Hello,

We hire out transport robots to knitting mills and packing halls, often for one season at a time. Hirers treat them roughly, and every site has a different floor. We need about 300 a year of a low, self-driving robot that slips under a loaded stand, lifts it and carries the box on it away.

The stands have a flat underside 350 mm above the floor and legs 750 mm apart on the inside. Their boxes measure 570 × 684 mm at the base. Box and stand together weigh up to 400 kg, with their centre up to 200 mm above the stand's underside and up to 100 mm off the middle. The robot must raise the feet at least 15 mm clear within 5 seconds, and turn on the spot in a circle of 1.1 m.

We want 1 m/s fully loaded, also up ramps of 4 %. On old concrete one wheel may stand 10 mm lower than its neighbour, and the robot must still drive and steer. The halls are dry, but lint gets into everything.

It should work eight hours on a charge. Our docking chargers give 48 V and up to 20 A through two flat contacts, one above the other, 22 mm apart and centred 76 mm above the floor. Between hires one person must be able to change the battery in ten minutes, with the load still on top. For our van ramps the robot may weigh 130 kg at most.

People work all round it, so it has to meet ISO 3691-4, notice someone lying on the floor, and not crush fingers or hands in the lift.

The builder is a machine shop with a small assembly crew. It has no press for large mouldings.

Regards,
Fleet manager

---

**What the stand and the floor ask for**

The stand fixes the height: under 350 mm lowered, above 365 mm raised. The worst load is 400 kg, 100 mm off centre and 200 mm up, while the robot brakes. The robot's pieces add up to about 114 kg, so I calculate with 514 kg in all.

On a 4 % ramp gravity takes 202 N. Rolling resistance, at an assumed 2 %, takes another 101 N. On two Ø150 wheels that is 303 / 2 × 0.075 = 11 Nm each. Braking asks more of the tyres than climbing does.

**Keeping the drive wheels on the ground**

To turn on the spot, two drive wheels stand on the middle axle, 520 mm apart, with casters at the corners. Six wheels on a rigid frame would leave a drive wheel hanging over a 10 mm dip.

Sprung drive wheels are the usual cure. To brake 514 kg at even 1.4 m/s² on a floor with a friction of 0.6, the springs must press with 514 × 1.4 / 0.6 = 1,199 N. The empty robot weighs only 1,118 N, so they would lift it off its casters, or very nearly if it came to the full 130 kg.

I use rockers instead. Each carries one front caster and one drive wheel on a pivot 155 mm ahead of the axle. The two rear casters share a beam that pivots in the middle. Load then makes its own grip, and the frame stands on three points. At 3° of swing a rocker allows 14 mm between its wheels, and the beam allows 20 mm across.

The pivot's place is a compromise. The frame tips about the rocker pivots when it brakes, so they lie far forward and 130 mm high. With the load 100 mm forward and raised, I estimate that tipping starts at 2.2 m/s². Drivers that brake at 1.5, or 1.9 counting the ramp's pull, would come too close to that, so they are set to 1.0, or 1.4 with that pull. If the power or a driver fails, the robot is stopped by the spring brakes at 1.8. In return the drive wheels carry only about 30 % of the weight. With the load 100 mm aft, a floor of 0.6 gives just 1.2 m/s², or 0.8 down the ramp, where a stop from 1.12 m/s takes 1.12² / 1.6 = 0.78 m plus reaction. The scanner's fields are laid out for that.

Sideways, the support triangle is about 150 mm wide to each side at the middle. The common centre of mass moves 400 × 100 / 514 = 78 mm. It lies about 480 mm up, so curves tip the robot at 9.81 × 72 / 480 = 1.5 m/s². If the load's 100 mm point partly aft, where the triangle narrows, 63 mm are left, or 1.3 m/s². The safety controller reads the speeds of both drive wheels and allows only 0.6, since cross slopes and dips take their share. At 1 m/s that is a curve of 1² / 0.6 = 1.7 m radius.

Rockers and beam are 15 mm S235 plate, laser-cut, with welded hubs. They turn on Ø25 pins of 42CrMo4 in bronze bushes. The rear pin is worst off: about 2.4 kN meets the floor 73 mm behind its root, which gives 180 Nm and some 120 MPa, or about 130 when the robot starts up a ramp. Its R2 fillet is hardened and ground.

**Drives**

A 400 W servo gives 1.27 Nm, and a 21:1 hub reducer inside the wheel makes that 1.27 × 21 × 0.95 = 25 Nm, more than twice the ramp's need. At 3,000 rpm the wheel turns at 143 rpm, or 1.12 m/s. The reducer is rated for 300 kg. At steady speed a rocker carries about 2.6 kN, with the load to one side, and its caster about 150 kg of the 200 allowed. A hard stop brings that caster close to its full 200 kg. Where a drive wheel hangs over a hole deeper than the swing allows, the caster takes about 265 kg for a moment, more than it is rated for. It must be a 300 kg caster, likely heavier; one that is also 102 mm high and swivels within the same floor hole is still to be found.

**55 mm of lift in a flat body**

Only 68 mm lie between the lift base and the lowered lift plate. A scissor with 400 mm arms would start about 60 mm high, and there 4.1 kN of weight asks 27 kN of push. A central ball screw needs only the weight itself. I let the nut turn and keep the screw still, so that it sinks into the body.

Off-centre load goes into four guide shafts on a 250 mm square. The moment is 400 × 9.81 × 0.1 = 392 Nm. With bush centres 59 mm apart, each bush takes 1.7 kN, and at a friction of 0.15 all eight drag with 2 kN. The lift therefore needs 6.1 kN. A 200 W servo through 5:1 and 3:1 on a 5 mm lead gives 9 kN at 16 mm/s, so the stroke takes 3.4 s.

The screw must not share that moment. The lift plate rests on it through a spherical bearing and a sliding washer, free to tilt and to shift 1 mm. Two loose shoulder screws hold the torque.

Lift base, lift plate and deck are aluminium 6061-T6 to save mass. The 8 mm deck overhangs the plate. With 2.7 kN on its two outer pads, 100 mm beyond the plate's edge, the 300 mm strip over the plate sees 275 Nm / 3,200 mm³ = 86 MPa.

**Frame and skins for 300 a year**

The frame is welded from S235: a laser-cut 4 mm floor, 10 mm side plates and bulkhead, and sawn 25 mm square tubes. Welding pulls it out of true, so the two top rails are faced afterwards, in one cut.

Without a press for large mouldings, the yellow covers are vacuum-formed ABS. That asks for 3° of draft, round corners and a sloping ledge on the skirt. A slot between lower shell and top cover lets the scanner look out. Its plane leaves at 195 mm and dips 1°, so a metre ahead it is at 177 mm and meets a 200 mm test body on the floor. Bellows close the lift against lint from above, and a hood covers the gears.

**Battery, wiring and stopping**

The 48 V, 24 Ah pack lies across the robot behind the axle and slides out through a hatch in the left wall. Four hatch screws, two clamp screws and three plugs free it. The rear charging contacts stay dead until a contactor closes.

A two-channel safety controller reads scanner, stop button and corner bumpers. It has the drivers ramp down, then cuts their torque after 1.2 s; from 1.12 m/s the ramp takes 1.12 / 1.0 = 1.12 s. Motor leads cross to the rockers in a slack arch. Other cables run in saddles, and through edge trim where they pass the plates. Shell, slot and cover each have one keyed plug, so a damaged skin is changed without rewiring. The lower shell also needs its two charging leads unscrewed.

**Building it**

After welding and coating, the floor electronics go in, then rockers, beam, casters and power tray. The lift is built on the bench. Its guide housings float until they have found their shafts, are then screwed tight, and the lift drops in whole. Shell, battery, slot, cover, bellows and deck follow.

**Check against the brief**

- Under the stand: met. 318 mm high and 670 mm wide over the bumpers.
- Feet 15 mm clear in 5 s: met on a level floor. The deck rises to 373 mm, 23 mm above the stand's underside, less about 3 mm of tilt and sag, in 3.4 s. With a front caster in a 10 mm dip, its rocker's pivot sinks 10 × 155 / 270 = 5.7 mm and leaves 14 there, and less at a leg further out: missed, so stroke and guide shafts must grow.
- Turning circle of 1.1 m: met, 942 mm for the robot itself. With a stand on top it holds only if that measures at most 1,100 mm across its outer corners. Does it?
- 400 kg, 100 mm off centre: met by calculation in curves, where 1.3 / 0.6 = 2.2, and when the drivers brake, where 2.2 / 1.4 = 1.6 with the ramp included. The braking margin must be tested. Missed when the power fails on the move: the spring brakes leave only 2.2 / 1.8 = 1.2. They must be held to 1.4 too, which takes servos whose brakes grip with no more than 1.5 × 1.4 / 1.8 = 1.17 Nm. These are still to be found.
- 1 m/s, and the 4 % ramp: met on torque and speed. Downhill with the load aft, braking falls to 0.8 m/s², so the computer, which feels the slope with its IMU, drives down ramps at no more than 0.8 m/s. It isn't a safety part, so the scanner's fields allow for full speed there.
- 10 mm dips: met where the edges slope, 14 mm at the rockers. Sharp steps are another matter: from standstill the Ø75 casters climb only about 3 mm under full load. Do the halls have higher ones?
- Eight hours: to be tested. 1,152 Wh allow 144 W on average, and the 24 V units can take 82 W of it, or 96 W while the brakes are released. That suffices only if the robot rolls loaded for less than half the time. Is that enough for the mills? A bigger pack has no room.
- Docking charger: met for height, pitch and 20 A, which the 30 A fuse passes. But a 48 V LiFePO4 pack fills only at about 54 to 58 V. Do the chargers reach that?
- Battery in ten minutes: six screws, three plugs and a 12 kg pack; to be timed. With the load on top it works only if no leg of the stand is beside the hatch. Where do the legs stand?
- 130 kg: met by calculation, about 114 kg; to be weighed.
- Someone lying on the floor: met by geometry ahead, to be tested on uneven floors, and missed behind. A pressure-sensitive bumper, to be worked out round the charging contacts, must cross the tail. Ahead, a carried stand's front legs hang in the scanner's view; its fields must be laid out round them.
- ISO 3691-4: to be assessed. The tail has no distance sensor, so reversing is held to 0.1 m/s, and there is no bumper between the corners.
- Fingers and hands: met for fingers under the descending deck, which need 25 mm. The guide housings stop the deck 30 mm above the cover, because a gap of 25 mm would leave only 21 mm over the screw heads of the bellows' flange; this one leaves 21 + 5 = 26 mm. Missed for a whole hand under the descending deck, and for hand and fingers alike on the rising deck, where 350 − 318 = 32 mm close beneath the stand. A 100 mm gap would make the robot 388 mm high, too tall for the stands. A pressure-sensitive edge round the deck must reverse the lift when it meets a hand, also under the stand. It has 30 − 25 = 5 mm of room below the deck, and above it less than the pads' 3 mm, or the stand trips it; whether so thin an edge feels a hand in time must be tried.
- Lint: to be tested. Bellows, hood and wipers shield the lift, but the hood stands 7 mm off the lift base, and the floor is open round the wheels. This is a machine for dry halls only.
- Rough treatment: not shown. Loaded, it can hit a wall with 514 × 1.12² / 2 = 322 J; what bumpers and shell take of that must be worked out and tried.
- 300 a year: no skin needs a large press; the crew's assembly hours are still to be estimated.

One more trade-off and one open fault remain. The servo drivers sit under the lift base, so changing one means lifting the lift out. And at full swing the rear beam passes only 4.4 mm below the power tray, of which squeezed stop buffers may use 3 to 4. The 0.4 mm left is less than welding may shift, so the beam's shoulders must be cut lower before release.

**Toppling and trapped hands, still uncured**

The model that follows still has the 200 kg casters, the servos with 1.5 Nm brakes, the 55 mm stroke and the rear beam's high shoulders, and it lacks the tail bumper and the pressure-sensitive edge round the deck. All six changes hold up its release.

design.py (build123d, millimetres) builds the pieces and their assembly, and ends with product, the parts list, where each made piece names the folder of its shop programs. Its other words: bodies: what moves as one, the first standing still; joins: how the copies of a body hold; joints: a tree, each at 0 in the pose drawn; stops: copies that meet at the end of a range; couples: gears, screws, belts and cables; rolls: how it runs on the floor; cables: drawn only; order: each copy with the way it comes from, and how far; show: about six seconds of the product at work; along: threaded on before the wire is fixed; slings: cloth or cord fast to two bodies; carries: the load of its use; yearly: how many are made in a year; spec: the ratings, loads, sizes and flows of such a product; drives: what moves each axis; tools: tool points with their payload. Part 1 of 4:

FILE: design.py
"""Low-profile box-carrying AGV: two drive wheels on rockers, four casters and a ball-screw lift.

x runs across the robot (+x is its left side), the front is at -y, and the floor at z = 0.
"""
import functools
import math
import re

from build123d import *


# ---- Body outline: every skin is a rounded rectangle about the same four corner centres
CORNER_X, CORNER_Y = 210, 275
DRAFT = 3
TAPER = math.tan(math.radians(DRAFT))

# ---- Lower shell
SHELL_WALL = 3  # what is left of a 5 mm sheet
SHELL_Z, CREASE_Z, SHELL_TOP = 20, 132, 186
SHELL_R, SKIRT_R = 111, 115  # corner radii at the lower edge
NOSE_LEAN, SHELL_EDGE_R = 9, 12
LEDGE, LEDGE_R = 45, 6  # the skirt's ledge leans in by this angle, over a rounded edge; a hot sheet takes no square step
SHELL_OPENING = (546, 670, 60)
SKIRT_TOP, FRONT_LOBE_TOP, REAR_LOBE_TOP = 38, 77, 132
FRONT_LOBE_X, FRONT_LOBE_Y = (180, 199), (196, 224)  # where its two ends start and finish
REAR_LOBE_X, REAR_LOBE_Y = (150, 194), (104, 122)
SONAR_X, SONAR_Z, SONAR_D, SONAR_FACE = (-218, -125, 0, 125, 218), 106, 18, 26
CAMERA_Z, CAMERA_D, CAMERA_RING = 157, 22, (44, 50)
FRONT_STRIP = (304, 288, 55, 72)  # top width, bottom width, lower edge, upper edge
REAR_STRIP = (296, 288, 136, 148)
STRIP_T, GLUE_GAP, WINDOW_R = 3, 0.3, 2.5
CHARGE_Z, CHARGE_BLOCK, CHARGE_SCREWS = 76, (110, 58, 8), (96, 44)
CHARGE_WINDOW = (76, 40)
CONTACT, CONTACT_PITCH, CONTACT_PROUD = (80, 14, 6), 22, 1
CONTACT_POCKET = (CONTACT[0] + 0.4, CONTACT[1] + 0.4, 3.2)
CONTACT_SCREW_PITCH = 50
LUG, LUG_REACH, LUG_BARREL = (10, 1), 10, (7, 10)  # ring and barrel of a cable lug
HATCH_Y, HATCH_TOP, HATCH_SEAM = (58, 246), 156, 1  # the battery's way through the left wall
HATCH_STRIP, HATCH_STRIP_Z, HATCH_SCREWS = (30, 70, 3), 90, (8, 44)  # screws: off the strip's middle, and their pitch

# ---- Corner bumpers
BUMPER_Z, BUMPER_T, BUMPER_EDGE_R = (24, 60), 6, 2
BUMPER_X = (206, 214)  # the end on the nose or tail: lower and upper corner
BUMPER_Y = {"front": (220, 238), "rear": (268, 276)}  # the end on the side
BUMPER_RIB = (12, 6, 5)  # width at its root and its crest, and height
BUMPER_HOLLOW, BUMPER_SKIN, BUMPER_SPAN = (29, 55), 2.5, 161  # the span of rib and hollow is square to the corner's diagonal
RIBBON_Z, RIBBON_T, RIBBON_ARC, RIBBON_GAP = (35, 49), 2, (2, 88), 0.25
RIBBON_LEAD_D, RIBBON_LEAD_ANGLE = 10, 67

# ---- Scanner slot
LINER_T, SLOT_TOP = 3, 225
SLOT_FLOOR = SHELL_TOP + LINER_T
LINER_OUTLINE, LINER_LEDGE = (616, 728, 98), 9
NOSE_HOLE_D = 7  # the two screws in the scanner's view are countersunk
BAND_X, BAND_Y, BAND_R, BAND_T = 299, 357, 84, 3
BAND_START_Y = -140
BAND_TABS = ((-120, 80), (115, 140))  # middle and length; the ceiling backs the band behind the buttons
SCREEN_X, SCREEN_Y, SCREEN_R = 40, -266, 30
BUTTON_D, BUTTON_Z = 16, (SLOT_FLOOR + SLOT_TOP) / 2
STOP_X, START_X, CHARGER_X, PORT_X, KEY_X, RELEASE_X = -138, -103, 62, 95, 130, 168
STOP_BOSS = (31, 26, 20)  # outside, inside, height: the stop button's head stands 12 clear of the cover, for a palm (ISO 13850)
SIDE_STRIP, SIDE_STRIP_Y = (5, 370, 5), 65
SIDE_LEAD_Y = 210

# ---- Top cover
COVER_WALL = 3.4  # what is left of a 4 mm sheet
COVER_R, COVER_BAND_TOP, COVER_TOP, COVER_INSET = 105, 255, 277, 38
COVER_EDGE_R, COVER_CROWN_R = 7, 30
LAMP_Z, LAMP_T = (231, 250), 3
LAMP_X = {"front": (175, 167), "rear": (136, 128)}  # the end on the nose or tail: lower and upper corner
LAMP_Y, LAMP_TAIL_Z = (272, 260, 226), 243  # the end on the side steps up into a narrow tail
GRILLE_Z, GRILLE_SLOT, GRILLE_PITCH, GRILLE_SLANT = (236, 248), 3, 7, 4
GRILLE_GROUPS = ((-111, 13, 1), (0, 17, 0), (111, 13, -1))  # middle, slots, way of the slant

# ---- Deck and load
STROKE, CARTON_Z = 55, 330
DECK, DECK_R, DECK_EDGE, PAD_T = (540, 680, 8), 40, 1, 3
FINGER_GAP = 30  # under the lowered deck: 25 for a finger (ISO 13854), above the bellows' flange and its screw heads
RAISED = CARTON_Z - PAD_T - DECK[2] - FINGER_GAP - COVER_TOP
CARTON, CARTON_WALL = (570, 684, 408), 4
TAPE_W, TAPE_DOWN, TAPE_T = 32, 76, 0.3

# ---- Welded frame
FLOOR_Z, FLOOR_T, FLOOR_R, FLOOR_EDGE = 24, 4, 108, 0.5
FLOOR_TOP = FLOOR_Z + FLOOR_T
PLATE_T, SIDE_X, SIDE_FRONT, SIDE_TOP, BULKHEAD_Y = 10, 166, -200, 177, 232
TUNNEL_Y, TUNNEL_TOP = 74, 142  # the battery slides in under the side plates
MOTOR_WINDOW = (90, 86, 77)  # width, height, middle
SIDE_WAY, BULKHEAD_WINDOW = ((-100, 68), (80, 34)), ((0, 136), (170, 28))  # middle and size; cables pass the side plates here
GROMMET_WALL, GROMMET_LIP = 1.5, 2.5
RAIL = (30, 340, 12)  # both rails are faced in one cut after welding
RAIL_HOLE_X, RAIL_SCREW_Y, RAIL_DOWEL_Y, DOWEL_D, DOWEL_L = 186, (-150, 0, 150), 40, 6, 24
DOWEL_SEAT, DOWEL_HOLES = 5.98, (6.02, 6.3)  # one dowel locates the lift base, the other only clocks it
TUBE, TUBE_WALL, TUBE_R = 25, 2, 3
CROSS_TUBES = ((-177.5, FLOOR_TOP + TUBE / 2), (58, FLOOR_TOP + TUBE / 2), (58, SIDE_TOP - TUBE / 2))
NOSE_TUBE_X, NOSE_TUBE_L = 107, 170
WHEEL_NOTCH_X, WHEEL_NOTCH_W, WHEEL_NOTCH_R, CASTER_HOLE_D = 205, 144, (12, 3), 150  # radii at the notch's root and mouth
POST_AF, POST_THREAD = 14, 14
SHELL_POSTS = [(side * x, y) for x, y in ((70, -346), (285, -165), (285, 245), (79, 346)) for side in (1, -1)]
NOSE_POSTS, OTHER_POSTS = SHELL_POSTS[:2], SHELL_POSTS[2:]
COVER_POSTS = [(side * RAIL_HOLE_X, y) for y in (-84, 84) for side in (1, -1)]

# ---- Rockers, rear beam and casters
# The frame would tip about the rockers' pivots, so they lie far forward and high. With 400 kg raised and 100 forward that takes 2.2 m/s2
# (4.3 with the load centred); the drivers brake at 1.0, or 1.4 with a ramp's pull, and the spring brakes at 1.8. The tyres need a friction of 0.52 for 1.4 m/s2;
# with the load 100 aft a floor of 0.6 gives 1.2 m/s2, or 0.8 down a 4 % ramp, and the scanner's fields are laid out for that.
AXLE_Z, SWING = 75, 3
ROCKER_PIVOT, BEAM_PIVOT = (-155, 130), (0, AXLE_Z)
ARM_T, ARM_OFFSET, ARM_END_R, ARM_BOSS = 15, 39, 52, 35  # the offset is from the frame's plate to the arm; the boss is half its depth at the pivot
PIN_D, PIN_FLANGE, PIN_PCD, PIN_PILOT, PIN_FILLET = 25, (74, 10), 58, 8, 2
BUSH_OD, BUSH_L, BUSH_FLANGE, BUSH_PRESS = 32, 25, (39, 3.5), 0.05  # ISO 2795
BUSH_BORE = PIN_D + 0.04  # as sold; pressed in over a sizing pin, it closes to 25 H7
HUB_D, HUB_L, END_PLAY, THRUST_T = 42, 60, 0.3, 4
PIN_L = PIN_FLANGE[1] + THRUST_T + 2 * BUSH_FLANGE[1] + HUB_L + END_PLAY
CAP = (38, 8)
STOP_D, STOP_BODY, STOP_SPIGOT, BUFFER_D = 16, 25, 8, 22
ROCKER_STOP, BEAM_STOP_X = (0, 146), 60
BEAM_STOPS = [(side * BEAM_STOP_X, AXLE_Z) for side in (1, -1)]  # one on each side of the pivot; they meet the beam together
WELD_PLAY = 0.4
FRONT_CASTER, REAR_CASTER = (200, -295), (190, 300)
CASTER_H, CASTER_D, CASTER_W, CASTER_TRAIL = 102, 75, 46, 25
CASTER_PLATE, CASTER_HOLES, CASTER_PAD = (100, 80, 5), (80, 60), (104, 84, 10)
PAD_TOP = CASTER_H + CASTER_PAD[2]

# ---- Wheel drives
TRACK, WHEEL_D, WHEEL_W, RIM_D, TYRE_CROWN = 520, 150, 50, 135, 0.4
WHEEL_RATIO, WHEEL_SERVO_L = 21, 150
SERVO, SERVO_PILOT, SERVO_PCD, SERVO_FLANGE_T = 60, 50, 70, 8  # 60 mm servo flange
INPUT_BEARING = (32, 20, 27)  # in a reducer: diameter, from and to the servo's face
SHAFT_D, SHAFT_L, KEY_W = 14, 30, 5  # key to DIN 6885
REDUCER_D, REDUCER_PCD = 100, 86
DRUM_D, HUB_FLANGE, RIM_PCD, RIM_RECESS = 96, (122, 7, 20), 112, 15  # flange: diameter, from, to
ARM_FACE = SIDE_X + PLATE_T + ARM_OFFSET + ARM_T

# ---- Lift
BASE_Z = SIDE_TOP + RAIL[2]
LIFT_BASE = (2 * (SIDE_X + RAIL[0]), RAIL[1], 20)
BASE_TOP = BASE_Z + LIFT_BASE[2]
LIFT_PLATE, LIFT_PLATE_R, LIFT_GAP = (300, 300, 30), 20, 6  # under 400 kg it tilts the shafts by 0.0015 rad; their bushes allow 0.0016
STEP_R, STEP_DEPTH = 25, 14  # its corners are stepped from below, so that the guide housings reach up into it
COVER_OPENING = (LIFT_PLATE[0] + 2 * LIFT_GAP, LIFT_PLATE[1] + 2 * LIFT_GAP, LIFT_PLATE_R + LIFT_GAP)
PLUG_BAY = (100, 210, 8)  # a bay in the opening's front edge, over the cover's plug: width, reach, corner
COLLAR, BELLOWS_FLANGE = (6, 1.5), (396, 436, 1.5)  # the bellows' collar lies under the deck, on a ledge of the lift plate; its flange shuts the bay
PLEATS, PLEAT_GAP, PLEAT_DEPTH, PLEAT_WALL = 4, 9, 15, 2  # the gap is to the lift plate; the wall is measured level
LIFT_LOW = COVER_TOP + FINGER_GAP - LIFT_PLATE[2]  # underside of the lift plate, lowered
LIFT_Z = LIFT_LOW + RAISED
GUIDE_PITCH, GUIDE_D, GUIDE_L, GUIDE_THREAD, GUIDE_HOLLOW = 250, 30, 149, 27, (20, 105)
GUIDE_SEAT_D, GUIDE_SEAT = GUIDE_D + 0.2, STEP_DEPTH + 4
GUIDE_BUSH_OD, GUIDE_BUSH_L, GUIDE_BUSH_SINK, GUIDE_PLAY = 35, 20, 5, 0.13  # the pressed bushes are D11; the upper one is sunk, to let the shaft tilt
HOUSING_D, HOUSING_FLANGE, HOUSING_PCD, HOUSING_PILOT, WIPER = 44, (74, 10), 60, 8, (38, 5)
HOUSING_HOLES = (45.5, 5.8)  # in the base: each housing floats 0.4, finds its place on its shaft, and is then screwed tight from below
HOUSING_TOP = LIFT_LOW + STEP_DEPTH - BASE_TOP
WIPER_Z = HOUSING_TOP - WIPER[1] - 1
PILLAR_D, PILLAR_FLANGE, PILLAR_PCD, PILLAR_DROP = 80, (108, 8), 94, 54
BEARING, BEARING_Z = (40, 68, 15), (182, 157)  # 7008 angular contact pair
SLEEVE_D, SLEEVE_Z, SLEEVE_BORE, TAB_SLOT = 64, (144, 225), 27, (6, 17.2, 17)  # slot: width, floor, length
SLEEVE_SHOULDER_D, SPACER_L = 48, BEARING_Z[0] - BEARING_Z[1] - BEARING[2]
RELIEF_D, RELIEF_Z, RELIEF_W = 37.7, BEARING_Z[1] + 0.5, 2.5  # the thread's relief lies inside the lower bearing, so the thread centres the tab washer
SCREW_D, LEAD, SCREW_FLATS, SCREW_STOP_Z = 25, 5, 16, 197  # the cap on the screw's foot rises inside the sleeve, to a land at this height
SCREW_SEAT, SCREW_CAP = 4, (30, 8)
# The ball screw carries thrust alone. The lift plate rests on its yoke through a spherical thrust bearing and a PTFE washer, free to tilt 0.02 rad
# and to slide 1 each way: twice what the guides yield under the worst load, so they take its moment and its side force.
# Two shoulder screws, loose in the plate, keep the yoke from turning and the deck from lifting off.
YOKE, YOKE_PITCH, YOKE_FLOAT, YOKE_PLAY = (100, 36, 12), 80, 1, 0.8
YOKE_TOP = YOKE[2] - SCREW_SEAT  # heights of the coupling count from the ball screw's end, level with the plate's underside
YOKE_POCKET = (YOKE[0] + 5, YOKE[1] + 5, YOKE_TOP + 1.5)
SWIVEL, SWIVEL_R, SWIVEL_CENTRE, SWIVEL_Z = (10, 30, 9.5), 16, 16.5, YOKE_TOP - 1.5  # GE 10 AW, ISO 12240-3
SLIDE, SLIDE_Z = (12, 24, 1.5), SWIVEL_Z + SWIVEL[2]
SWIVEL_SEAT_D, SWIVEL_ROOM, SLIDE_SEAT = SWIVEL[1] + 0.1, (34, SLIDE_Z + 0.5), (SLIDE[1] + 0.2, SLIDE_Z + SLIDE[2])
SHOULDER, SHOULDER_HEAD, SHOULDER_THREAD = (8, 12), (13, 5.5), 11  # ISO 7379
SHOULDER_HOLE, SHOULDER_SINK = SHOULDER[0] + 2 * YOKE_FLOAT, (16, YOKE_TOP + SHOULDER[1] - YOKE_PLAY)
NUT_D, NUT_L, NUT_FLANGE, NUT_FLATS, NUT_PCD = 40, 41, (62, 10), 48, 51  # 2505 ball nut to DIN 69051
MODULE, GEAR_TEETH, PINION_TEETH, GEAR_W, BACKLASH = 2, 60, 20, 20, 0.08
PINION_Y = -MODULE * (GEAR_TEETH + PINION_TEETH) / 2
PINION_HUB, PINION_W, PINION_Z = (26, 10), 22, 214
LIFT_RATIO, LIFT_SERVO_L = 5, 122
ANGLE_D, ANGLE_PILOT, ANGLE_PCD, ANGLE_DROP, ANGLE_REACH = 60, 40, 52, 80, 62  # right-angle reducer, size 60
MOTOR_PLATE_T, MOTOR_PLATE_SCREWS, MOTOR_DOWEL_HOLE = 6, (92, 40, 0, -98), 6.03
HOOD, HOOD_Y, HOOD_R, HOOD_EDGE_R, HOOD_WALL = (138, 180), -20, 20, 6, 1.9
HOOD_RIM, HOOD_LIFT, HOOD_POSTS = 7, 55, (110, 92, 0, 4)  # heights above the base; pitch and middle of the posts
FLAG_Y, FLAG_T, FLAG_W, FLAG_WINDOW, SWITCH_X, SWITCH_PITCH = 120, 1.5, 40, (52, 40), 40, 19
DECK_SCREWS = [(i * x, j * y) for x, y in ((130, 65), (65, 130)) for i in (1, -1) for j in (1, -1)]
DECK_PAD, DECK_PAD_R, DECK_PAD_PITCH = (170, 150), 20, (350, 500)

# ---- Electrics and their brackets
SHEET_T, GUARD_T, HAT_T = 4, 3, 2
BATTERY, BATTERY_Y, BATTERY_GRIP = (430, 150, 110), 152, (18, 76, 26)
CLAMP_W, CLAMP_Y, CLAMP_HOLES = 70, 147, ((24, -22), (24, 22))
FOAM, FOAM_GAP = (14, 60, 6), 4  # the pads are squeezed by a third
CLAMP_X = BATTERY[0] / 2 + FOAM_GAP
GUARD_X, GUARD_W, GUARD_H, GUARD_Y = TRACK / 2, WHEEL_W, 137, (-123, -85, 70)  # toe, leg and the end of the roof, ahead of the battery's way
GUARD_HOLES = (28, 16, 0, -108)  # pitches and middle
TRAY_Z, TRAY_W, TRAY_REACH, TRAY_SCREWS = 148, 400, 90, [(x, 169) for x in (-150, -60, 60, 150)]
TRAY_TOP, TRAY_Y, TRIM_DEPTH = SIDE_TOP + 6, 294, 5  # cables cross bulkhead and tray on the trim of this edge
READER_Z, HAT, HAT_FOOT, HAT_HOLES, LENS_D = 98, (104, 68), 22, (130, 44), 26  # from 95 above the floor the floor camera sees 120 x 80
READER_WINDOW = (92, 64, 8)
# The scan plane must meet a person who lies on the floor, the 200 mm test piece of ISO 3691-4: it leaves the slot at 195, and is at 177 a metre ahead
SCAN_Z, SCAN_DIP = 195, 1
SCANNER, SCANNER_HEAD, SCANNER_WINDOW, SCANNER_Y = (60, 60, 60), (56, 28), 10, -303  # the window lies in the middle of the head
SCANNER_HOLES, SCANNER_SEAT_Z = (40, 14), 36
SCANNER_FOOT, CHARGE_FOOT = (40, 26), (80, 26)  # pitch of the screws, and how far they lie from the upright
BOARD, BOARD_X, BOARD_LIFT = (100, 150, 1.6), 122, 8
BOARD_HOLES = [(x, y) for x in (-45, 45) for y in (-70, 0, 70)]
BOARD_PLUGS = {name: (x, y) for x, names in (
    (34, ("supply", "computer", "drivers", "sonars", "safety", "battery")),
    (16, ("start", "release", "charge coil", "shell lights", "cover lights", "slot lights"))) for name, y in zip(names, range(-55, 56, 22))}
BOARD_PLUGS |= {"brakes": (16, -44), "lift up": (-30, 58), "lift down": (-10, 58)}
EAR_T = 4
# Sockets with their plugs: signals; two poles of 30 A; motor and brake; two poles of 50 A. An M6 stud with its lugs under a boot.
PLUG, POWER_PLUG, MOTOR_PLUG, BATTERY_PLUG, STUD = (12, 8, 6), (9, 16, 16), (12, 30, 18), (37, 16, 80), (15, 15, 20)
STUD_PITCH, POLE_PITCH = 22, 16


def ways(kind, names, xs, ys):
    """Sockets of one kind, column by column."""
    return {name: (x, y, kind) for name, (x, y) in zip(names, [(x, y) for x in xs for y in ys])}


STUD_ROWS = ((STUD_PITCH, 0, -STUD_PITCH), (-15, STUD_PITCH - 15))
TRAY_SEAT = (TRAY_Y, TRAY_Z + SHEET_T)
# Each unit: its case, the pitch of its screws, where its copies stand, and its sockets
UNITS = {
    "Servo driver": ((96, 92, 28), (72, 104), [(x, -100, FLOOR_TOP) for x in (105, 0, -105)],
                     ways(PLUG, ("encoder", "speed", "bus in", "stop in"), [37], (32, 14, -4, -18)) | ways(POWER_PLUG, ["supply"], [37], [-36])
                     | ways(PLUG, ("bus out", "stop out"), [-37], (-4, -18)) | ways(MOTOR_PLUG, ["motor"], [-37], [26]) | ways(PLUG, ["release"], [0], [5])),
    "Floor camera": ((44, 44, 20), (30, 56), [(0, 0, READER_Z)], {}),
    "Safety controller": ((84, 48, 34), (68, 60), [(-46, -230, FLOOR_TOP)],
                          ways(PLUG, ("speed 1", "drivers", "link", "contactor", "scanner", "panel", "bumpers", "speed 2"), (30, 10, -10, -30), (-14, 14))
                          | ways(PLUG, ["interlocks"], [-10], [0])),
    "Power splitter": ((72, 48, 24), (56, 60), [(56, -230, FLOOR_TOP)],
                       ways(STUD, ("plus", "minus"), (22, 0), [-13]) | ways(POWER_PLUG, ["chopper"], [-26], [-13])
                       | ways(POWER_PLUG, ("out 1", "out 2", "out 3"), (26, 0, -26), [13])),
    "Brake chopper": ((52, 40, 36), (36, 52), [(62, -303, FLOOR_TOP)], ways(POWER_PLUG, ["supply"], [-14], [-8])),
    "Converter": ((70, 48, 32), (54, 60), [(-148, *TRAY_SEAT)], ways(POWER_PLUG, ("in", "out"), (22, -22), [-8]) | ways(PLUG, ["enable"], [0], [12])),
    "Return bar": ((68, 48, 18), (0, 60), [(-66, *TRAY_SEAT)], ways(STUD, ("drives", "charger", "battery", "charge", "converter"), *STUD_ROWS)),
    "Fuse block": ((68, 48, 24), (0, 60), [(108, *TRAY_SEAT)], ways(STUD, ("battery", "charger", "charge", "drives", "converter"), *STUD_ROWS)),
    "Contactor": ((48, 48, 44), (0, 60), [(x, *TRAY_SEAT) for x in (174, 42)], ways(STUD, ("a", "b"), (13, -13), [4]) | ways(PLUG, ["coil"], [0], [-14])),
    "Precharge relay": ((28, 48, 30), (0, 60), [(-6, *TRAY_SEAT)], ways(POWER_PLUG, ["resistor"], [0], [14]) | ways(PLUG, ("in", "out"), [0], (-18, -4))),
    "Computer": ((96, 140, 44), (80, 152), [(-122, 0, BASE_TOP)], {}),
}
COMPUTER_PORTS = dict(zip(("speaker", "camera", "scanner", "floor camera", "board", "antenna", "service"), range(-54, 55, 18)))
# Shell, slot and cover each have one socket, glued on by its back; the plug goes in from above once the skin is on
SKIN_SOCKET, SKIN_BACK, SKIN_PLUG, SKIN_NOSE, JACK_PITCH, SKIN_SOCKET_Y = (76, 52, 30), 22, (70, 26, 16), (48, 14, 8), 62, 140
SADDLE, SADDLE_WALL, SADDLE_FOOT = (16, 12, 12), 1.5, 8  # opening and length
BASE_SADDLES = [(74, -160), (74, -10), (74, 140), (-56, -160), (-56, 30)]  # the drive rail and the stop circuit
CEILING_SADDLES = [(271, -275), (-271, -275), (-70, -262)]
SHELL_SADDLE_Y, SHELL_SADDLE_Z = (-230, -105, 20), 154  # inside the right wall
SPEAKER_AT, ANTENNA_AT, LAMP_SEAT_R = (0, -352), (-120, -300), 82

# ---- Fasteners
PITCH = {3: 0.5, 4: 0.7, 5: 0.8, 6: 1, 8: 1.25, 12: 1.75}
CLEAR = {3: 3.4, 4: 4.5, 5: 5.5, 6: 6.6, 8: 9, 12: 13.5}
CAP_HEAD = {3: 5.5, 4: 7, 5: 8.5, 6: 10, 8: 13}
SOCKET_KEY = {3: 2.5, 4: 3, 5: 4, 6: 5, 8: 6, 12: 10}
BUTTON_HEAD = {3: (5.7, 1.65), 4: (7.6, 2.2), 5: (9.5, 2.75), 6: (10.5, 3.3)}
SUNK_HEAD = {4: 8.96, 5: 11.2, 6: 13.44, 8: 17.92, 12: 26.88}
SUNK_BY = 0.3  # of a countersunk head that another piece lies over
DRILL_POINT = math.tan(math.radians(20))


BASE = (Align.CENTER, Align.CENTER, Align.MIN)
HANG = (Align.CENTER, Align.CENTER, Align.MAX)
CUT = Mode.SUBTRACT


def grid(width, length, x=0, y=0):
    """The four corners of a rectangle about x, y."""
    return [(x + i * width / 2, y + j * length / 2) for j in (-1, 1) for i in (-1, 1)]


def polar(diameter, count, start=0, x=0, y=0):
    """Points on a bolt circle."""
    turns = [math.radians(start + 360 * k / count) for k in range(count)]
    return [(x + diameter / 2 * math.cos(t), y + diameter / 2 * math.sin(t)) for t in turns]


def bore(points, diameter, z0, z1):
    """Holes along z in the part that is being built."""
    with Locations(*[(x, y, z0) for x, y in points]):
        Cylinder(diameter / 2, z1 - z0, align=BASE, mode=CUT)


def outline(points, radii=0):
    """A polygon with rounded corners: one radius for all, or one each."""
    radii = radii if isinstance(radii, (list, tuple)) else [radii] * len(points)
    with BuildSketch() as sketch:
        Polygon(*points, align=None)
        for point, radius in zip(points, radii):
            if radius:
                fillet(sketch.vertices().sort_by_distance((*point, 0))[0], radius)
    return sketch.face()


def tapped(points, size, face, depth):
    """Blind tapped holes from the face at that height; a negative depth goes down."""
    drilled = depth + math.copysign(3 * PITCH[size], depth)
    bore(points, size, *sorted((face, face + depth)))
    bore(points, size - PITCH[size], *sorted((face, face + drilled)))


def countersink(points, diameter, face, hole):
    """90 degree countersinks in the top face."""
    with Locations(*[(x, y, face) for x, y in points]):
        Cone(hole / 2, diameter / 2, (diameter - hole) / 2, align=HANG, mode=CUT)


def turned(points, mode=Mode.ADD):
    """Revolves a half section into the part that is being built: (diameter, z), or (diameter, z, chamfer)."""
    corners = [Vector(p[0] / 2, p[1]) for p in points]
    section = []
    for k, (corner, point) in enumerate(zip(corners, points)):
        beside = (corners[k - 1], corners[(k + 1) % len(corners)])
        section += [corner + (other - corner).normalized() * point[2] for other in beside] if len(point) > 2 else [corner]
    revolve(Plane.XZ * outline([(v.X, v.Y) for v in section]), Axis.Z, mode=mode)


def bent(points, thickness, radius):
    """The section of a bent strip, from the corners of its middle line and its inside radius."""
    with BuildSketch() as section:
        with BuildLine():
            FilletPolyline(*points, radius=radius + thickness / 2)
        trace(line_width=thickness)
    return section.sketch.clean()


def spur(teeth):
    """The outline of an involute spur gear, with a tooth on +x."""
    pitch = MODULE * teeth / 2
    base, root, tip = pitch * math.cos(math.radians(20)), pitch - 1.25 * MODULE, pitch + MODULE
    involute = lambda r: math.tan(a := math.acos(min(base / r, 1))) - a
    half = lambda r: (math.pi * MODULE / 2 - BACKLASH) / (2 * pitch) + involute(pitch) - involute(r)
    at = lambda r, angle: (r * math.cos(angle), r * math.sin(angle))
    radii = [root + (tip - root) * k / 6 for k in range(7)]
    step = 2 * math.pi / teeth
    with BuildLine() as tooth:
        Spline(*[at(r, -half(r)) for r in radii])
        ThreePointArc(at(tip, -half(tip)), at(tip, 0), at(tip, half(tip)))
        Spline(*[at(r, half(r)) for r in radii[::-1]])
        ThreePointArc(at(root, half(root)), at(root, step / 2), at(root, step - half(root)))
    return Face(Wire([edge.rotate(Axis.Z, 360 * k / teeth) for k in range(teeth) for edge in tooth.edges()]))


def plan(radius, z, lean=0):
    """The body's outline at height z; lean draws nose and tail in."""
    with BuildSketch(Plane.XY.offset(z)) as sketch:
        RectangleRounded(2 * (CORNER_X + radius), 2 * (CORNER_Y + radius - lean), radius)
    return sketch.sketch


def drafted(radius, z, start=SHELL_Z):
    return radius - (z - start) * TAPER


def facing(origin, normal):
    """A plane on an upright or leaning wall: z points out of the wall, x lies level and y runs up it."""
    return Plane(origin=origin, x_dir=Vector(0, 0, 1).cross(Vector(normal)), z_dir=normal)


def on_wall(x, z, end, radius=SHELL_R):
    """The plane that touches the lower shell at x, z: on the nose (end -1) or the tail (end 1)."""
    if z > CREASE_Z:
        lean = TAPER + NOSE_LEAN / (SHELL_TOP - CREASE_Z)
        return facing((x, end * (CORNER_Y + drafted(radius, CREASE_Z) - (z - CREASE_Z) * lean), z), (0, end, lean))
    r = drafted(radius, z)
    past = math.copysign(max(abs(x) - CORNER_X, 0), x)
    out = math.sqrt(r * r - past * past)
    return facing((x, end * (CORNER_Y + out), z), (past / r, end * out / r, TAPER))


def on_corner(side, end, angle, radius, z):
    """The plane that touches a drafted corner, angle degrees round from the side toward the nose or tail."""
    c, s = side * math.cos(math.radians(angle)), end * math.sin(math.radians(angle))
    return facing((side * CORNER_X + radius * c, end * CORNER_Y + radius * s, z), (c, s, TAPER))


# ======================================== Skin ========================================
END = {"front": -1, "rear": 1}
LEDGE_SIN, LEDGE_COS = math.sin(math.radians(LEDGE)), math.cos(math.radians(LEDGE))


def skirt_band(top, inset, low):
    """The raised skirt up to a height, with its sloping ledge."""
    top -= inset * (1 - LEDGE_COS) / (LEDGE_SIN - TAPER * LEDGE_COS)
    with BuildPart() as band:
        extrude(plan(drafted(SKIRT_R, low) - inset, low), top - low, taper=DRAFT)
        extrude(band.faces().sort_by(Axis.Z)[-1], 22, taper=LEDGE)
        fillet(band.edges().filter_by_position(Axis.Z, top - 0.01, top + 0.01), LEDGE_R - inset)
    return band.part


def lobe(end, top, xs, ys, inset, low):
    """The skirt where it rises round both corners of the nose or tail; its ends slope and are bevelled like the ledge."""
    out = drafted(SKIRT_R, SKIRT_TOP)
    nose = Vector(SKIRT_TOP - top, 0, xs[1] - xs[0]).normalized() * LEDGE_SIN + Vector(0, end * LEDGE_COS, 0)
    side = Vector(0, end * (SKIRT_TOP - top), ys[1] - ys[0]).normalized() * LEDGE_SIN + Vector(LEDGE_COS, 0, 0)
    with BuildPart() as part:
        add(skirt_band(top, inset, low))
        split(bisect_by=Plane.YZ.offset(CORNER_X / 2), keep=Keep.TOP)
        split(bisect_by=Plane(origin=(0, end * 40, 0), z_dir=(0, end, 0)), keep=Keep.TOP)
        for point, normal in (((xs[0], end * (CORNER_Y + out), SKIRT_TOP), nose), ((CORNER_X + out, end * ys[0], SKIRT_TOP), side)):
            split(bisect_by=Plane(origin=point, z_dir=normal).offset(-inset), keep=Keep.BOTTOM)
        mirror(about=Plane.YZ)
    return part.part


@functools.cache
def shell_form(inset, low):
    """The lower shell as a solid: its outside, or with inset the room inside it."""
    top = SHELL_TOP - inset
    with BuildPart() as form:
        loft([plan(drafted(SHELL_R, low) - inset, low), plan(drafted(SHELL_R, CREASE_Z) - inset, CREASE_Z),
              plan(drafted(SHELL_R, top) - inset, top, NOSE_LEAN * (top - CREASE_Z) / (SHELL_TOP - CREASE_Z))], ruled=True)
        fillet(form.edges().group_by(Axis.Z)[-1], SHELL_EDGE_R - inset)
        add(skirt_band(SKIRT_TOP, inset, low))
        add(lobe(-1, FRONT_LOBE_TOP, FRONT_LOBE_X, FRONT_LOBE_Y, inset, low))
        add(lobe(1, REAR_LOBE_TOP, REAR_LOBE_X, REAR_LOBE_Y, inset, low))
    return form.part


def strip_plane(strip, end):
    return on_wall(0, (strip[2] + strip[3]) / 2, end)


def strip_outline(strip, gap=0):
    top, bottom, half = strip[0] / 2 - gap, strip[1] / 2 - gap, (strip[3] - strip[2]) / 2 - gap
    return outline([(-bottom, -half), (bottom, -half), (top, half), (-top, half)], WINDOW_R - gap)


SONARS = [on_wall(x, SONAR_Z, -1) for x in SONAR_X]
CAMERA = on_wall(0, CAMERA_Z, -1)
CHARGE = on_wall(0, CHARGE_Z, 1)
CORNERS = [(side, end) for end in (-1, 1) for side in (1, -1)]
RIBBON_MID = sum(RIBBON_Z) / 2
RIBBON_LEADS = [on_corner(side, end, RIBBON_LEAD_ANGLE, drafted(SKIRT_R, RIBBON_MID), RIBBON_MID) for side, end in CORNERS]
# The strips behind the hatch's two seams, the rear one on the raised skirt; z points out of the wall, and the screws lie toward +x
HATCH_SEATS = [facing((CORNER_X + drafted(radius, HATCH_STRIP_Z), y + way * HATCH_SEAM, HATCH_STRIP_Z), (1, 0, TAPER)).location * Rot(0, 0, 90 - 90 * way)
               for y, way, radius in zip(HATCH_Y, (1, -1), (SHELL_R, SKIRT_R))]
HATCH_TAPS = polar(HATCH_SCREWS[1], 2, 90, HATCH_SCREWS[0])
HATCH_HOLES = [seat * Pos(x, y) for seat in HATCH_SEATS for x, y in HATCH_TAPS]


def hatch_outline(seam):
    """The notch in the left wall as seen from the side (y, z), or with a seam the hatch that fills it."""
    (y0, y1), top, radius = (HATCH_Y[0] + seam, HATCH_Y[1] - seam), HATCH_TOP - seam, 0 if seam else WINDOW_R
    return outline([(y0, SHELL_Z - 5), (y1, SHELL_Z - 5), (y1, top), (y0, top)], [0, 0, radius, radius])


def hatch_room(seam):
    return extrude(Plane.YZ.offset(SHELL_OPENING[0] / 2) * hatch_outline(seam), SKIRT_R, dir=(1, 0, 0), mode=Mode.PRIVATE)


def make_lower_shell():
    with BuildPart() as shell:
        add(shell_form(0, SHELL_Z))
        add(shell_form(SHELL_WALL, SHELL_Z - 10), mode=CUT)
        with BuildSketch(Plane.XY.offset(SHELL_TOP)):
            RectangleRounded(*SHELL_OPENING)
            with Locations(*SHELL_POSTS):
                Circle(6.6 / 2)
        extrude(amount=-5, mode=CUT)
        for strip, end in ((FRONT_STRIP, -1), (REAR_STRIP, 1)):
            extrude(strip_plane(strip, end) * strip_outline(strip), 5, both=True, mode=CUT)
        for planes, d in ((SONARS, SONAR_D + 0.5), ([CAMERA], CAMERA_D + 0.5), (RIBBON_LEADS, RIBBON_LEAD_D)):
            with Locations(*planes):
                Cylinder(d / 2, 12, mode=CUT)
        with BuildSketch(CHARGE):
            RectangleRounded(*CHARGE_WINDOW, 5)
        extrude(amount=5, both=True, mode=CUT)
        with Locations(CHARGE), Locations(*grid(*CHARGE_SCREWS)):
            Cylinder(5 / 2, 4 * SHELL_WALL, rotation=(0, 0, 90), mode=CUT)
        add(hatch_room(0), mode=CUT)
    return shell.part


def make_battery_hatch():
    """Stands where it sits on the robot, flush with the shell."""
    with BuildPart() as hatch:
        add(shell_form(0, SHELL_Z))
        add(shell_form(SHELL_WALL, SHELL_Z - 10), mode=CUT)
        add(hatch_room(HATCH_SEAM), mode=Mode.INTERSECT)
        with Locations(*HATCH_HOLES):
            Cylinder(5 / 2, 4 * SHELL_WALL, mode=CUT)
    return hatch.part


def make_hatch_strip():
    """One half is glued behind the shell; the hatch is screwed to the other."""
    with BuildPart() as strip:
        with BuildSketch():
            RectangleRounded(*HATCH_STRIP[:2], 3)
        extrude(amount=HATCH_STRIP[2])
        bore(HATCH_TAPS, 4, 0, HATCH_STRIP[2])
    return strip.part


def make_light_strip(strip):
    with BuildPart() as lens:
        extrude(strip_outline(strip, GLUE_GAP), STRIP_T)
    return lens.part


def make_camera_ring():
    inner, outer = CAMERA_RING
    with BuildPart() as ring:
        turned([(inner, 0), (outer, 0), (outer, 1.5), (outer - 1, 2), (inner + 1, 2), (inner, 1.5)])
    return ring.part


def skirt_cone(grow, z0, z1):
    with BuildPart() as cone:
        extrude(plan(drafted(SKIRT_R, z0) + grow, z0), z1 - z0, taper=DRAFT)
    return cone.part


def round_corner(section, arc=(-10, 100)):
    """A ring about the axis of a corner, between two angles; its section is given as height above the skirt, and z."""
    points = [(drafted(SKIRT_R, z) + out, z) for out, z in section]
    return revolve(Rot(0, 0, arc[0]) * (Plane.XZ * outline(points)), Axis.Z, arc[1] - arc[0], mode=Mode.PRIVATE)


def ridge(root, crest, foot, top):
    """The section of a rib at the ribbon's height."""
    return [(foot, RIBBON_MID - root / 2), (top, RIBBON_MID - crest / 2), (top, RIBBON_MID + crest / 2), (foot, RIBBON_MID + root / 2)]


def spanned(section):
    """A ring round a corner whose ends are cut the way that the bumper's mould opens."""
    with BuildPart() as ring:
        add(round_corner(section))
        Box(4 * SKIRT_R, BUMPER_SPAN, 2 * SHELL_TOP, rotation=(0, 0, 45), mode=Mode.INTERSECT)
    return ring.part


def bumper_hollow():
    """The room behind the bumper's skin, which leaves a ridge over the ribbon switch."""
    (z0, z1), depth = BUMPER_HOLLOW, BUMPER_T - BUMPER_SKIN
    return spanned([(-3, z0), (depth, z0), *ridge(BUMPER_RIB[1] + 2, BUMPER_RIB[1], depth, RIBBON_T + RIBBON_GAP), (depth, z1), (-3, z1)])


@functools.cache
def make_bumper(side, where):
    """Stands where it sits on the robot; its ends are cut along the corner's diagonal, the way the mould opens.
    A wall that is met square-on, ahead or beside, meets the rib 3.7 before the solid rubber, and the rib presses the ribbon switch."""
    end, (z0, z1), ys = END[where], BUMPER_Z, BUMPER_Y[where]
    out, pull = drafted(SKIRT_R, z0) + BUMPER_T, Vector(side, end, 0)
    nose = Vector(side * BUMPER_X[0], end * (CORNER_Y + out), z0), Vector(side * (BUMPER_X[1] - BUMPER_X[0]), 0, z1 - z0)
    flank = Vector(side * (CORNER_X + out), end * ys[0], z0), Vector(0, end * (ys[1] - ys[0]), z1 - z0)
    middle = Vector(side * CORNER_X, end * CORNER_Y, z0) + pull * 80
    with BuildPart() as bumper:
        add(skirt_cone(BUMPER_T, z0, z1))
        fillet(bumper.edges().group_by(Axis.Z)[0] + bumper.edges().group_by(Axis.Z)[-1], BUMPER_EDGE_R)
        add(skirt_cone(0, z0 - 1, z1 + 1), mode=CUT)
        split(bisect_by=Plane(origin=(0, 0, 0), z_dir=pull), keep=Keep.TOP)
        for point, rise in (nose, flank):
            normal = pull.cross(rise)
            split(bisect_by=Plane(origin=point, z_dir=normal * math.copysign(1, normal.dot(middle - point))), keep=Keep.TOP)
        root, crest, height = BUMPER_RIB
        add(corner_place(side, end) * spanned(ridge(root + (root - crest) / height, crest, BUMPER_T - 1, BUMPER_T + height)))
        add(corner_place(side, end) * bumper_hollow(), mode=CUT)
    return bumper.part


def corner_place(side, end):
    """Takes what is drawn about a corner's axis, between +x and +y, to that corner."""
    return Location((side * CORNER_X, end * CORNER_Y, 0), (0, 0, math.degrees(math.atan2(end, side)) - 45))


def make_ribbon_switch():
    with BuildPart() as ribbon:
        add(round_corner([(0, RIBBON_Z[0]), (RIBBON_T, RIBBON_Z[0]), (RIBBON_T, RIBBON_Z[1]), (0, RIBBON_Z[1])], RIBBON_ARC))
    return ribbon.part


@functools.cache
def cover_form(inset, low):
    """The top cover as a solid: its outside, or with inset the room inside it."""
    brow = drafted(COVER_R, COVER_BAND_TOP, SLOT_TOP)
    slope = math.atan2(COVER_TOP - COVER_BAND_TOP, COVER_INSET)
    knee = COVER_BAND_TOP - inset * (1 - math.sin(slope)) / (math.cos(slope) - TAPER * math.sin(slope))
    with BuildPart() as form:
        extrude(plan(drafted(COVER_R, low, SLOT_TOP) - inset, low), knee - low, taper=DRAFT)
        extrude(form.faces().sort_by(Axis.Z)[-1], COVER_TOP - inset - knee, taper=90 - math.degrees(slope))
        fillet(form.edges().group_by(Axis.Z)[-1], COVER_CROWN_R - inset)
        fillet(form.edges().filter_by_position(Axis.Z, knee - 0.01, knee + 0.01), COVER_EDGE_R - inset)
    return form.part


def lamp_ends(where, gap=0):
    """A lamp's outline as seen from the nose or tail (x, z) and from the side (y, z); each runs on round the corner.
    With a gap it is the lens, which stands on the window's sill."""
    z0, z1, far = LAMP_Z[0], LAMP_Z[1] - 2 * gap, 400
    x0, x1 = (x + gap for x in LAMP_X[where])
    y0, y1, y2 = (y + gap for y in LAMP_Y)
    r = WINDOW_R - gap
    nose = outline([(x0, z0), (far, z0), (far, z1), (x1, z1)], [r, 0, 0, r])
    flank = outline([(y0, z0), (far, z0), (far, z1), (y2, z1), (y2 + 4, LAMP_TAIL_Z + gap), (y1, LAMP_TAIL_Z + gap)], [r, 0, 0, r, r, 0])
    return nose, flank


def lamp_room(side, where, gap=0):
    nose, flank = lamp_ends(where, gap)
    with BuildPart() as room:
        extrude(Plane.XZ.offset(-CORNER_Y) * nose, 400 - CORNER_Y, dir=(0, 1, 0))
        extrude(Plane.YZ.offset(CORNER_X) * flank, 400 - CORNER_X, dir=(1, 0, 0))
        if side < 0:
            mirror(about=Plane.YZ, mode=Mode.REPLACE)
        if END[where] < 0:
            mirror(about=Plane.XZ, mode=Mode.REPLACE)
    return room.part


LAMP_R = drafted(COVER_R, sum(LAMP_Z) / 2, SLOT_TOP)


def make_lamp_lens(side, where):  # upright in the drafted cover
    """Stands where it sits on the robot."""
    with BuildPart() as lens:
        extrude(plan(LAMP_R, SLOT_TOP), COVER_TOP - SLOT_TOP)
        extrude(plan(LAMP_R - LAMP_T, SLOT_TOP), COVER_TOP - SLOT_TOP, mode=CUT)
        add(lamp_room(side, where, GLUE_GAP), mode=Mode.INTERSECT)
    return lens.part


def grille_slots():
    """Lower and upper end of each slot's centre line, as x and z."""
    z0, z1 = GRILLE_Z[0] + GRILLE_SLOT / 2, GRILLE_Z[1] - GRILLE_SLOT / 2
    return [[((x := middle + (k - (count - 1) / 2) * GRILLE_PITCH) - way * GRILLE_SLANT / 2, z0), (x + way * GRILLE_SLANT / 2, z1)]
            for middle, count, way in GRILLE_GROUPS for k in range(count)]


def cover_opening():
    (x, y), (bay, reach, corner), radius = (size / 2 for size in COVER_OPENING[:2]), PLUG_BAY, COVER_OPENING[2]
    half, radii = [(bay / 2, -reach), (bay / 2, -y), (x, -y), (x, y)], [corner, corner, radius, radius]
    return outline(half + [(-u, v) for u, v in half[::-1]], radii + radii[::-1])


def make_top_cover():
    with BuildPart() as cover:
        add(cover_form(0, SLOT_TOP))
        add(cover_form(COVER_WALL, SLOT_TOP - 10), mode=CUT)
        with BuildSketch(Plane.XY.offset(COVER_TOP)):
            add(cover_opening())
            with Locations(*COVER_POSTS):
                Circle(6.6 / 2)
        extrude(amount=-5, mode=CUT)
        add([lamp_room(side, where) for side in (1, -1) for where in END], mode=CUT)
        with BuildSketch(Plane.XZ.offset(CORNER_Y + COVER_R)):
            for low, high in grille_slots():
                SlotCenterPoint((Vector(low) + Vector(high)) / 2, high, GRILLE_SLOT)
        extrude(amount=-6, mode=CUT)
    return cover.part


CONTACT_TAPS = [(0, 0), *polar(CONTACT_SCREW_PITCH, 2)]
LUG_WAY = (LUG[0] + LUG_REACH + 1, LUG[0] + 1)


def make_charge_block():
    width, height, thick = CHARGE_BLOCK
    with BuildPart() as block:
        with BuildSketch():
            RectangleRounded(width, height, 4)
        extrude(amount=thick)
        with BuildSketch(Plane.XY.offset(thick)):
            with GridLocations(0, CONTACT_PITCH, 1, 2):
                RectangleRounded(*CONTACT_POCKET)
        extrude(amount=CONTACT_PROUD - CONTACT[2], mode=CUT)
        bore(grid(*CHARGE_SCREWS), CLEAR[4], 0, thick)
        bore(grid(CONTACT_SCREW_PITCH, CONTACT_PITCH), CLEAR[5], 0, thick)
        with BuildSketch():  # the cable lugs lie on the brass itself
            with Locations(*polar(CONTACT_PITCH, 2, 90, LUG_REACH / 2)):
                SlotOverall(*LUG_WAY)
        extrude(amount=thick, mode=CUT)
    return block.part


def make_charge_contact():
    with BuildPart() as bar:
        with BuildSketch():
            RectangleRounded(*CONTACT[:2], 3)
        extrude(amount=CONTACT[2])
        bore(CONTACT_TAPS, 5, 0, CONTACT[2])
    return bar.part


BAND_LINE = [(side * (BAND_X - BAND_T / 2), y) for side, y in ((1, BAND_START_Y), (1, BAND_Y - BAND_T / 2), (-1, BAND_Y - BAND_T / 2), (-1, BAND_START_Y))]
SCREEN_SLANT = Vector(BAND_X - SCREEN_X, BAND_START_Y - SCREEN_Y).normalized()
SCREEN_END = (BAND_X - BAND_T, BAND_START_Y - BAND_T / 2 * SCREEN_SLANT.X - GLUE_GAP)
SCREEN_LINE = [(-SCREEN_END[0], SCREEN_END[1]), (-SCREEN_X, SCREEN_Y + BAND_T / 2), (SCREEN_X, SCREEN_Y + BAND_T / 2), SCREEN_END]
BUTTONS = {name: facing((x, BAND_Y, BUTTON_Z), (0, 1, 0)) for name, x in (
    ("Stop button", STOP_X), ("Start button", START_X), ("Service port", PORT_X), ("Key switch", KEY_X), ("Release button", RELEASE_X),
    ("Charger socket", CHARGER_X))}
STOP_BOSS_AT = BUTTONS["Stop button"].location
BUTTONS["Stop button"] = BUTTONS["Stop button"].offset(STOP_BOSS[2])


def make_slot_band():
    """Closes the slot at the sides and the tail, and carries the buttons."""
    with BuildPart() as band:
        extrude(bent(BAND_LINE, BAND_T, BAND_R), SLOT_TOP - SLOT_FLOOR, dir=(0, 0, 1))
        for middle, length in BAND_TABS:
            with Locations((middle, BAND_Y - BAND_T / 2, SLOT_TOP - SLOT_FLOOR)):
                Box(length, BAND_T, LINER_T, align=BASE)
        with Locations(*[Pos(0, 0, -SLOT_FLOOR) * at.location for name, at in BUTTONS.items() if name != "Stop button"]):
            Cylinder((BUTTON_D + 0.3) / 2, 4 * BAND_T, mode=CUT)
        with Locations(Pos(0, 0, -SLOT_FLOOR) * STOP_BOSS_AT):
            Cylinder(STOP_BOSS[1] / 2, 4 * BAND_T, mode=CUT)
        with Locations((0, SIDE_LEAD_Y, 0)):  # notches for the leads of the side lights
            Box(3 * BAND_X, 8, SIDE_STRIP[2], align=BASE, mode=CUT)
    return band.part


def make_stop_boss():
    """A cup whose rim is glued to the band; the stop button's nut lies inside."""
    (outside, inside, height), hole = STOP_BOSS, BUTTON_D + 0.3
    with BuildPart() as boss:
        turned([(inside, 0), (outside, 0), (outside, height, 1), (hole, height), (hole, height - BAND_T), (inside, height - BAND_T)])
    return boss.part


def make_slot_screen():
    """The wall behind the scanner; it leaves a field of 230 degrees."""
    with BuildPart() as screen:
        extrude(bent(SCREEN_LINE, BAND_T, SCREEN_R), SLOT_TOP - SLOT_FLOOR, dir=(0, 0, 1))
    return screen.part


def liner_opening():
    x, rear, nose = SHELL_OPENING[0] / 2, SHELL_OPENING[1] / 2, SCREEN_Y + LINER_LEDGE
    shoulder = nose + (x - SCREEN_X) * SCREEN_SLANT.Y / SCREEN_SLANT.X
    return outline([(x, rear), (-x, rear), (-x, shoulder), (-SCREEN_X, nose), (SCREEN_X, nose), (x, shoulder)], [60, 60, 20, 20, 20, 20])


def make_slot_floor():
    with BuildPart() as liner:
        with BuildSketch():
            RectangleRounded(*LINER_OUTLINE)
            add(liner_opening(), mode=CUT)
            with Locations((0, SCANNER_Y)):
                Circle(SCANNER_HEAD[0] / 2 + 2, mode=CUT)
        extrude(amount=LINER_T)
        bore(OTHER_POSTS, 6.6, 0, LINER_T)
        bore(NOSE_POSTS, NOSE_HOLE_D, 0, LINER_T)
        countersink(NOSE_POSTS, SUNK_HEAD[5], LINER_T, NOSE_HOLE_D)
    return liner.part

def make_slot_ceiling():
    """Bears on the cover's straight walls, which give; it is relieved in the corners, which don't."""
    radius = drafted(COVER_R, LINER_T, 0) - COVER_WALL - 0.05
    with BuildPart() as liner:
        with BuildSketch():
            RectangleRounded(2 * (CORNER_X + radius), 2 * (CORNER_Y + radius), radius + 3)
            add(liner_opening(), mode=CUT)
            for middle, length in BAND_TABS:
                with Locations((middle, BAND_Y - BAND_T / 2)):
                    RectangleRounded(length + 6, BAND_T + 1, 1.5, mode=CUT)
        extrude(amount=LINER_T)
    return liner.part


def make_deck():
    with BuildPart() as deck:
        with BuildSketch():
            RectangleRounded(*DECK[:2], DECK_R)
        extrude(amount=DECK[2])
        chamfer(deck.edges().filter_by(Plane.XY), DECK_EDGE)
        bore(DECK_SCREWS, CLEAR[6], 0, DECK[2])
        countersink(DECK_SCREWS, SUNK_HEAD[6], DECK[2], CLEAR[6])
    return deck.part


def make_deck_pad():
    with BuildPart() as pad:
        with BuildSketch():
            RectangleRounded(*DECK_PAD, DECK_PAD_R)
        extrude(amount=PAD_T)
    return pad.part


def make_carton():
    with BuildPart() as carton:
        Box(*CARTON, align=BASE)
        with Locations((0, 0, CARTON_WALL)):
            Box(*(size - 2 * CARTON_WALL for size in CARTON), align=BASE, mode=CUT)
    return carton.part


def make_carton_tape():
    """Runs along the flaps' seam and down both ends; z = 0 is the carton's face."""
    with BuildPart() as tape:
        with Locations((0, 0, TAPE_T)):
            Box(TAPE_W, CARTON[1] + 2 * TAPE_T, TAPE_DOWN, align=HANG)
        Box(TAPE_W, CARTON[1], TAPE_DOWN, align=HANG, mode=CUT)
    return tape.part


# ======================================== Frame ========================================
SIDES = (1, -1)  # left, right
PLATE_FACE = SIDE_X + PLATE_T
CASTERS = [(side * x, y) for x, y in (FRONT_CASTER, REAR_CASTER) for side in SIDES]
GUIDES = grid(GUIDE_PITCH, GUIDE_PITCH)
SCANNER_AT = Location((0, SCANNER_Y, SCAN_Z), (SCAN_DIP, 0, 0)) * Pos(0, 0, -SCANNER[2] - SCANNER_HEAD[1] / 2)
SCANNER_BACK = facing((0, SCANNER[1] / 2, SCANNER_SEAT_Z), (0, 1, 0)).location
SCANNER_SEAT = Plane(SCANNER_AT * SCANNER_BACK)
CHARGE_BACK = CHARGE.offset(-SHELL_WALL)
CHARGE_FOOT_Y = CHARGE_BACK.origin.Y - CHARGE_FOOT[1]


def unit_holes(name):
    _, (width, length), _, _ = UNITS[name]
    return sorted(set(grid(width, length)))


def unit_screws(*names):
    """x, y and z of the seat of each screw that holds these units."""
    return [(x + u, y + v, z) for name in names for x, y, z in UNITS[name][2] for u, v in unit_holes(name)]


FLOOR_UNITS = ("Servo driver", "Safety controller", "Power splitter", "Brake chopper")
TRAY_UNITS = ("Converter", "Return bar", "Fuse block", "Contactor", "Precharge relay")
CLAMP_SCREWS = [(side * (CLAMP_X + x), CLAMP_Y + y) for side in SIDES for x, y in CLAMP_HOLES]
GUARD_SCREWS = [(side * GUARD_X + x, y) for side in SIDES for x, y in grid(*GUARD_HOLES)]
FOOT_SCREWS = [*polar(SCANNER_FOOT[0], 2, y=SCANNER_SEAT.origin.Y - SCANNER_FOOT[1]), *polar(CHARGE_FOOT[0], 2, y=CHARGE_FOOT_Y)]
FLOOR_TAPS = [p[:2] for p in unit_screws(*FLOOR_UNITS)] + CLAMP_SCREWS + GUARD_SCREWS + FOOT_SCREWS + grid(*HAT_HOLES)


def floor_outline():
    root, mouth = WHEEL_NOTCH_R
    with BuildSketch() as sketch:
        add(plan(FLOOR_R, 0))
        with Locations(*[(side * (WHEEL_NOTCH_X + 100), 0) for side in SIDES]):
            RectangleRounded(200, WHEEL_NOTCH_W, root, mode=CUT)
        fillet([corner for corner in sketch.vertices() if abs(corner.X) > WHEEL_NOTCH_X + root + 1 and abs(corner.Y) < WHEEL_NOTCH_W], mouth)
        with Locations(*CASTERS):
            Circle(CASTER_HOLE_D / 2, mode=CUT)
        RectangleRounded(*READER_WINDOW, mode=CUT)  # the floor camera looks through here
    return sketch.face()


def make_floor_plate():
    """Hands reach its outline and its openings from below, so these edges are broken on both faces."""
    with BuildPart() as floor:
        extrude(floor_outline(), FLOOR_T, dir=(0, 0, 1))
        chamfer(floor.edges().filter_by(Plane.XY), FLOOR_EDGE)
        bore(SHELL_POSTS, CLEAR[5], 0, FLOOR_T)
        bore(FLOOR_TAPS, 4, 0, FLOOR_T)
    return floor.part


def pivot_holes(pivot, *stops):
    """Pilot and flange screws of a pivot pin, and the seat of each stop pin, in a frame plate."""
    bore([pivot], PIN_D, 0, PLATE_T)
    bore(polar(PIN_PCD, 4, 45, *pivot), 8, 0, PLATE_T)
    bore(stops, STOP_D + WELD_PLAY, 0, PLATE_T)


def make_side_plate():
    """Drawn with x along the robot and y up."""
    with BuildPart() as plate:
        with BuildSketch():
            add(outline([(SIDE_FRONT, FLOOR_TOP), (TUNNEL_Y, FLOOR_TOP), (TUNNEL_Y, TUNNEL_TOP), (BULKHEAD_Y, TUNNEL_TOP), (BULKHEAD_Y, SIDE_TOP),
                         (SIDE_FRONT, SIDE_TOP)], [0, 0, 3, 0, 0, -SIDE_FRONT - RAIL[1] / 2]))
            with Locations((0, MOTOR_WINDOW[2])):
                RectangleRounded(*MOTOR_WINDOW[:2], 10, mode=CUT)
            with Locations(SIDE_WAY[0]):
                SlotOverall(*SIDE_WAY[1], mode=CUT)
        extrude(amount=PLATE_T)
        pivot_holes(ROCKER_PIVOT, ROCKER_STOP)
    return plate.part


def make_bulkhead():
    """Drawn as seen from behind, with y up."""
    half = [(100, FLOOR_TOP), (100, 95), (PLATE_FACE, TUNNEL_TOP - 7), (PLATE_FACE, SIDE_TOP)]
    with BuildPart() as plate:
        with BuildSketch():
            add(outline(half + [(-x, y) for x, y in half[::-1]], [0, 20, 0, 0, 0, 0, 20, 0]))
            with Locations(BULKHEAD_WINDOW[0]):
                SlotOverall(*BULKHEAD_WINDOW[1], mode=CUT)
        extrude(amount=PLATE_T)
        pivot_holes(BEAM_PIVOT, *BEAM_STOPS)
        bore(TRAY_SCREWS, 5, 0, PLATE_T)
    return plate.part


def make_top_rail():
    """Its inner edge lies on x = 0."""
    with BuildPart() as rail:
        Box(*RAIL, align=(Align.MIN, Align.CENTER, Align.MIN))
        bore([(RAIL_HOLE_X - SIDE_X, y) for y in RAIL_SCREW_Y], 8, 0, RAIL[2])
        bore([(RAIL_HOLE_X - SIDE_X, RAIL_DOWEL_Y)], DOWEL_SEAT, 0, RAIL[2])
    return rail.part


def make_tube(length):
    with BuildPart() as tube:
        with BuildSketch(Plane.YZ):
            RectangleRounded(TUBE, TUBE, TUBE_R)
            RectangleRounded(TUBE - 2 * TUBE_WALL, TUBE - 2 * TUBE_WALL, TUBE_R - TUBE_WALL, mode=CUT)
        extrude(amount=length / 2, both=True)
        bore([(0, 0)], 4, 0, TUBE)  # vents the tube while it is welded
    return tube.part


def make_shell_post():
    length = SHELL_TOP - SHELL_WALL - FLOOR_TOP
    with BuildPart() as post:
        with BuildSketch():
            RegularPolygon(POST_AF / 2, 6, major_radius=False)
        extrude(amount=length)
        tapped([(0, 0)], 5, 0, POST_THREAD)
        tapped([(0, 0)], 5, length, -POST_THREAD)
    return post.part


def make_cover_post():
    length = COVER_TOP - COVER_WALL - BASE_TOP
    with BuildPart() as post:
        with BuildSketch():
            RegularPolygon(POST_AF / 2, 6, major_radius=False)
        extrude(amount=length)
        turned([(0, -POST_THREAD), (8, -POST_THREAD, 0.8), (8, -2.5), (6.2, -2.5), (6.2, 0), (0, 0)])
        tapped([(0, 0)], 5, length, -POST_THREAD)
    return post.part


# ======================================== Suspension ========================================
def arm_holes(pivot, *stops):
    """The seat of an arm's hub, and for each stop pin the hole that meets its buffer at both ends of the swing."""
    bore([pivot], HUB_D + WELD_PLAY, 0, ARM_T)
    for stop in stops:
        bore([stop], round(BUFFER_D + 2 * math.dist(pivot, stop) * math.sin(math.radians(SWING)), 1), 0, ARM_T)
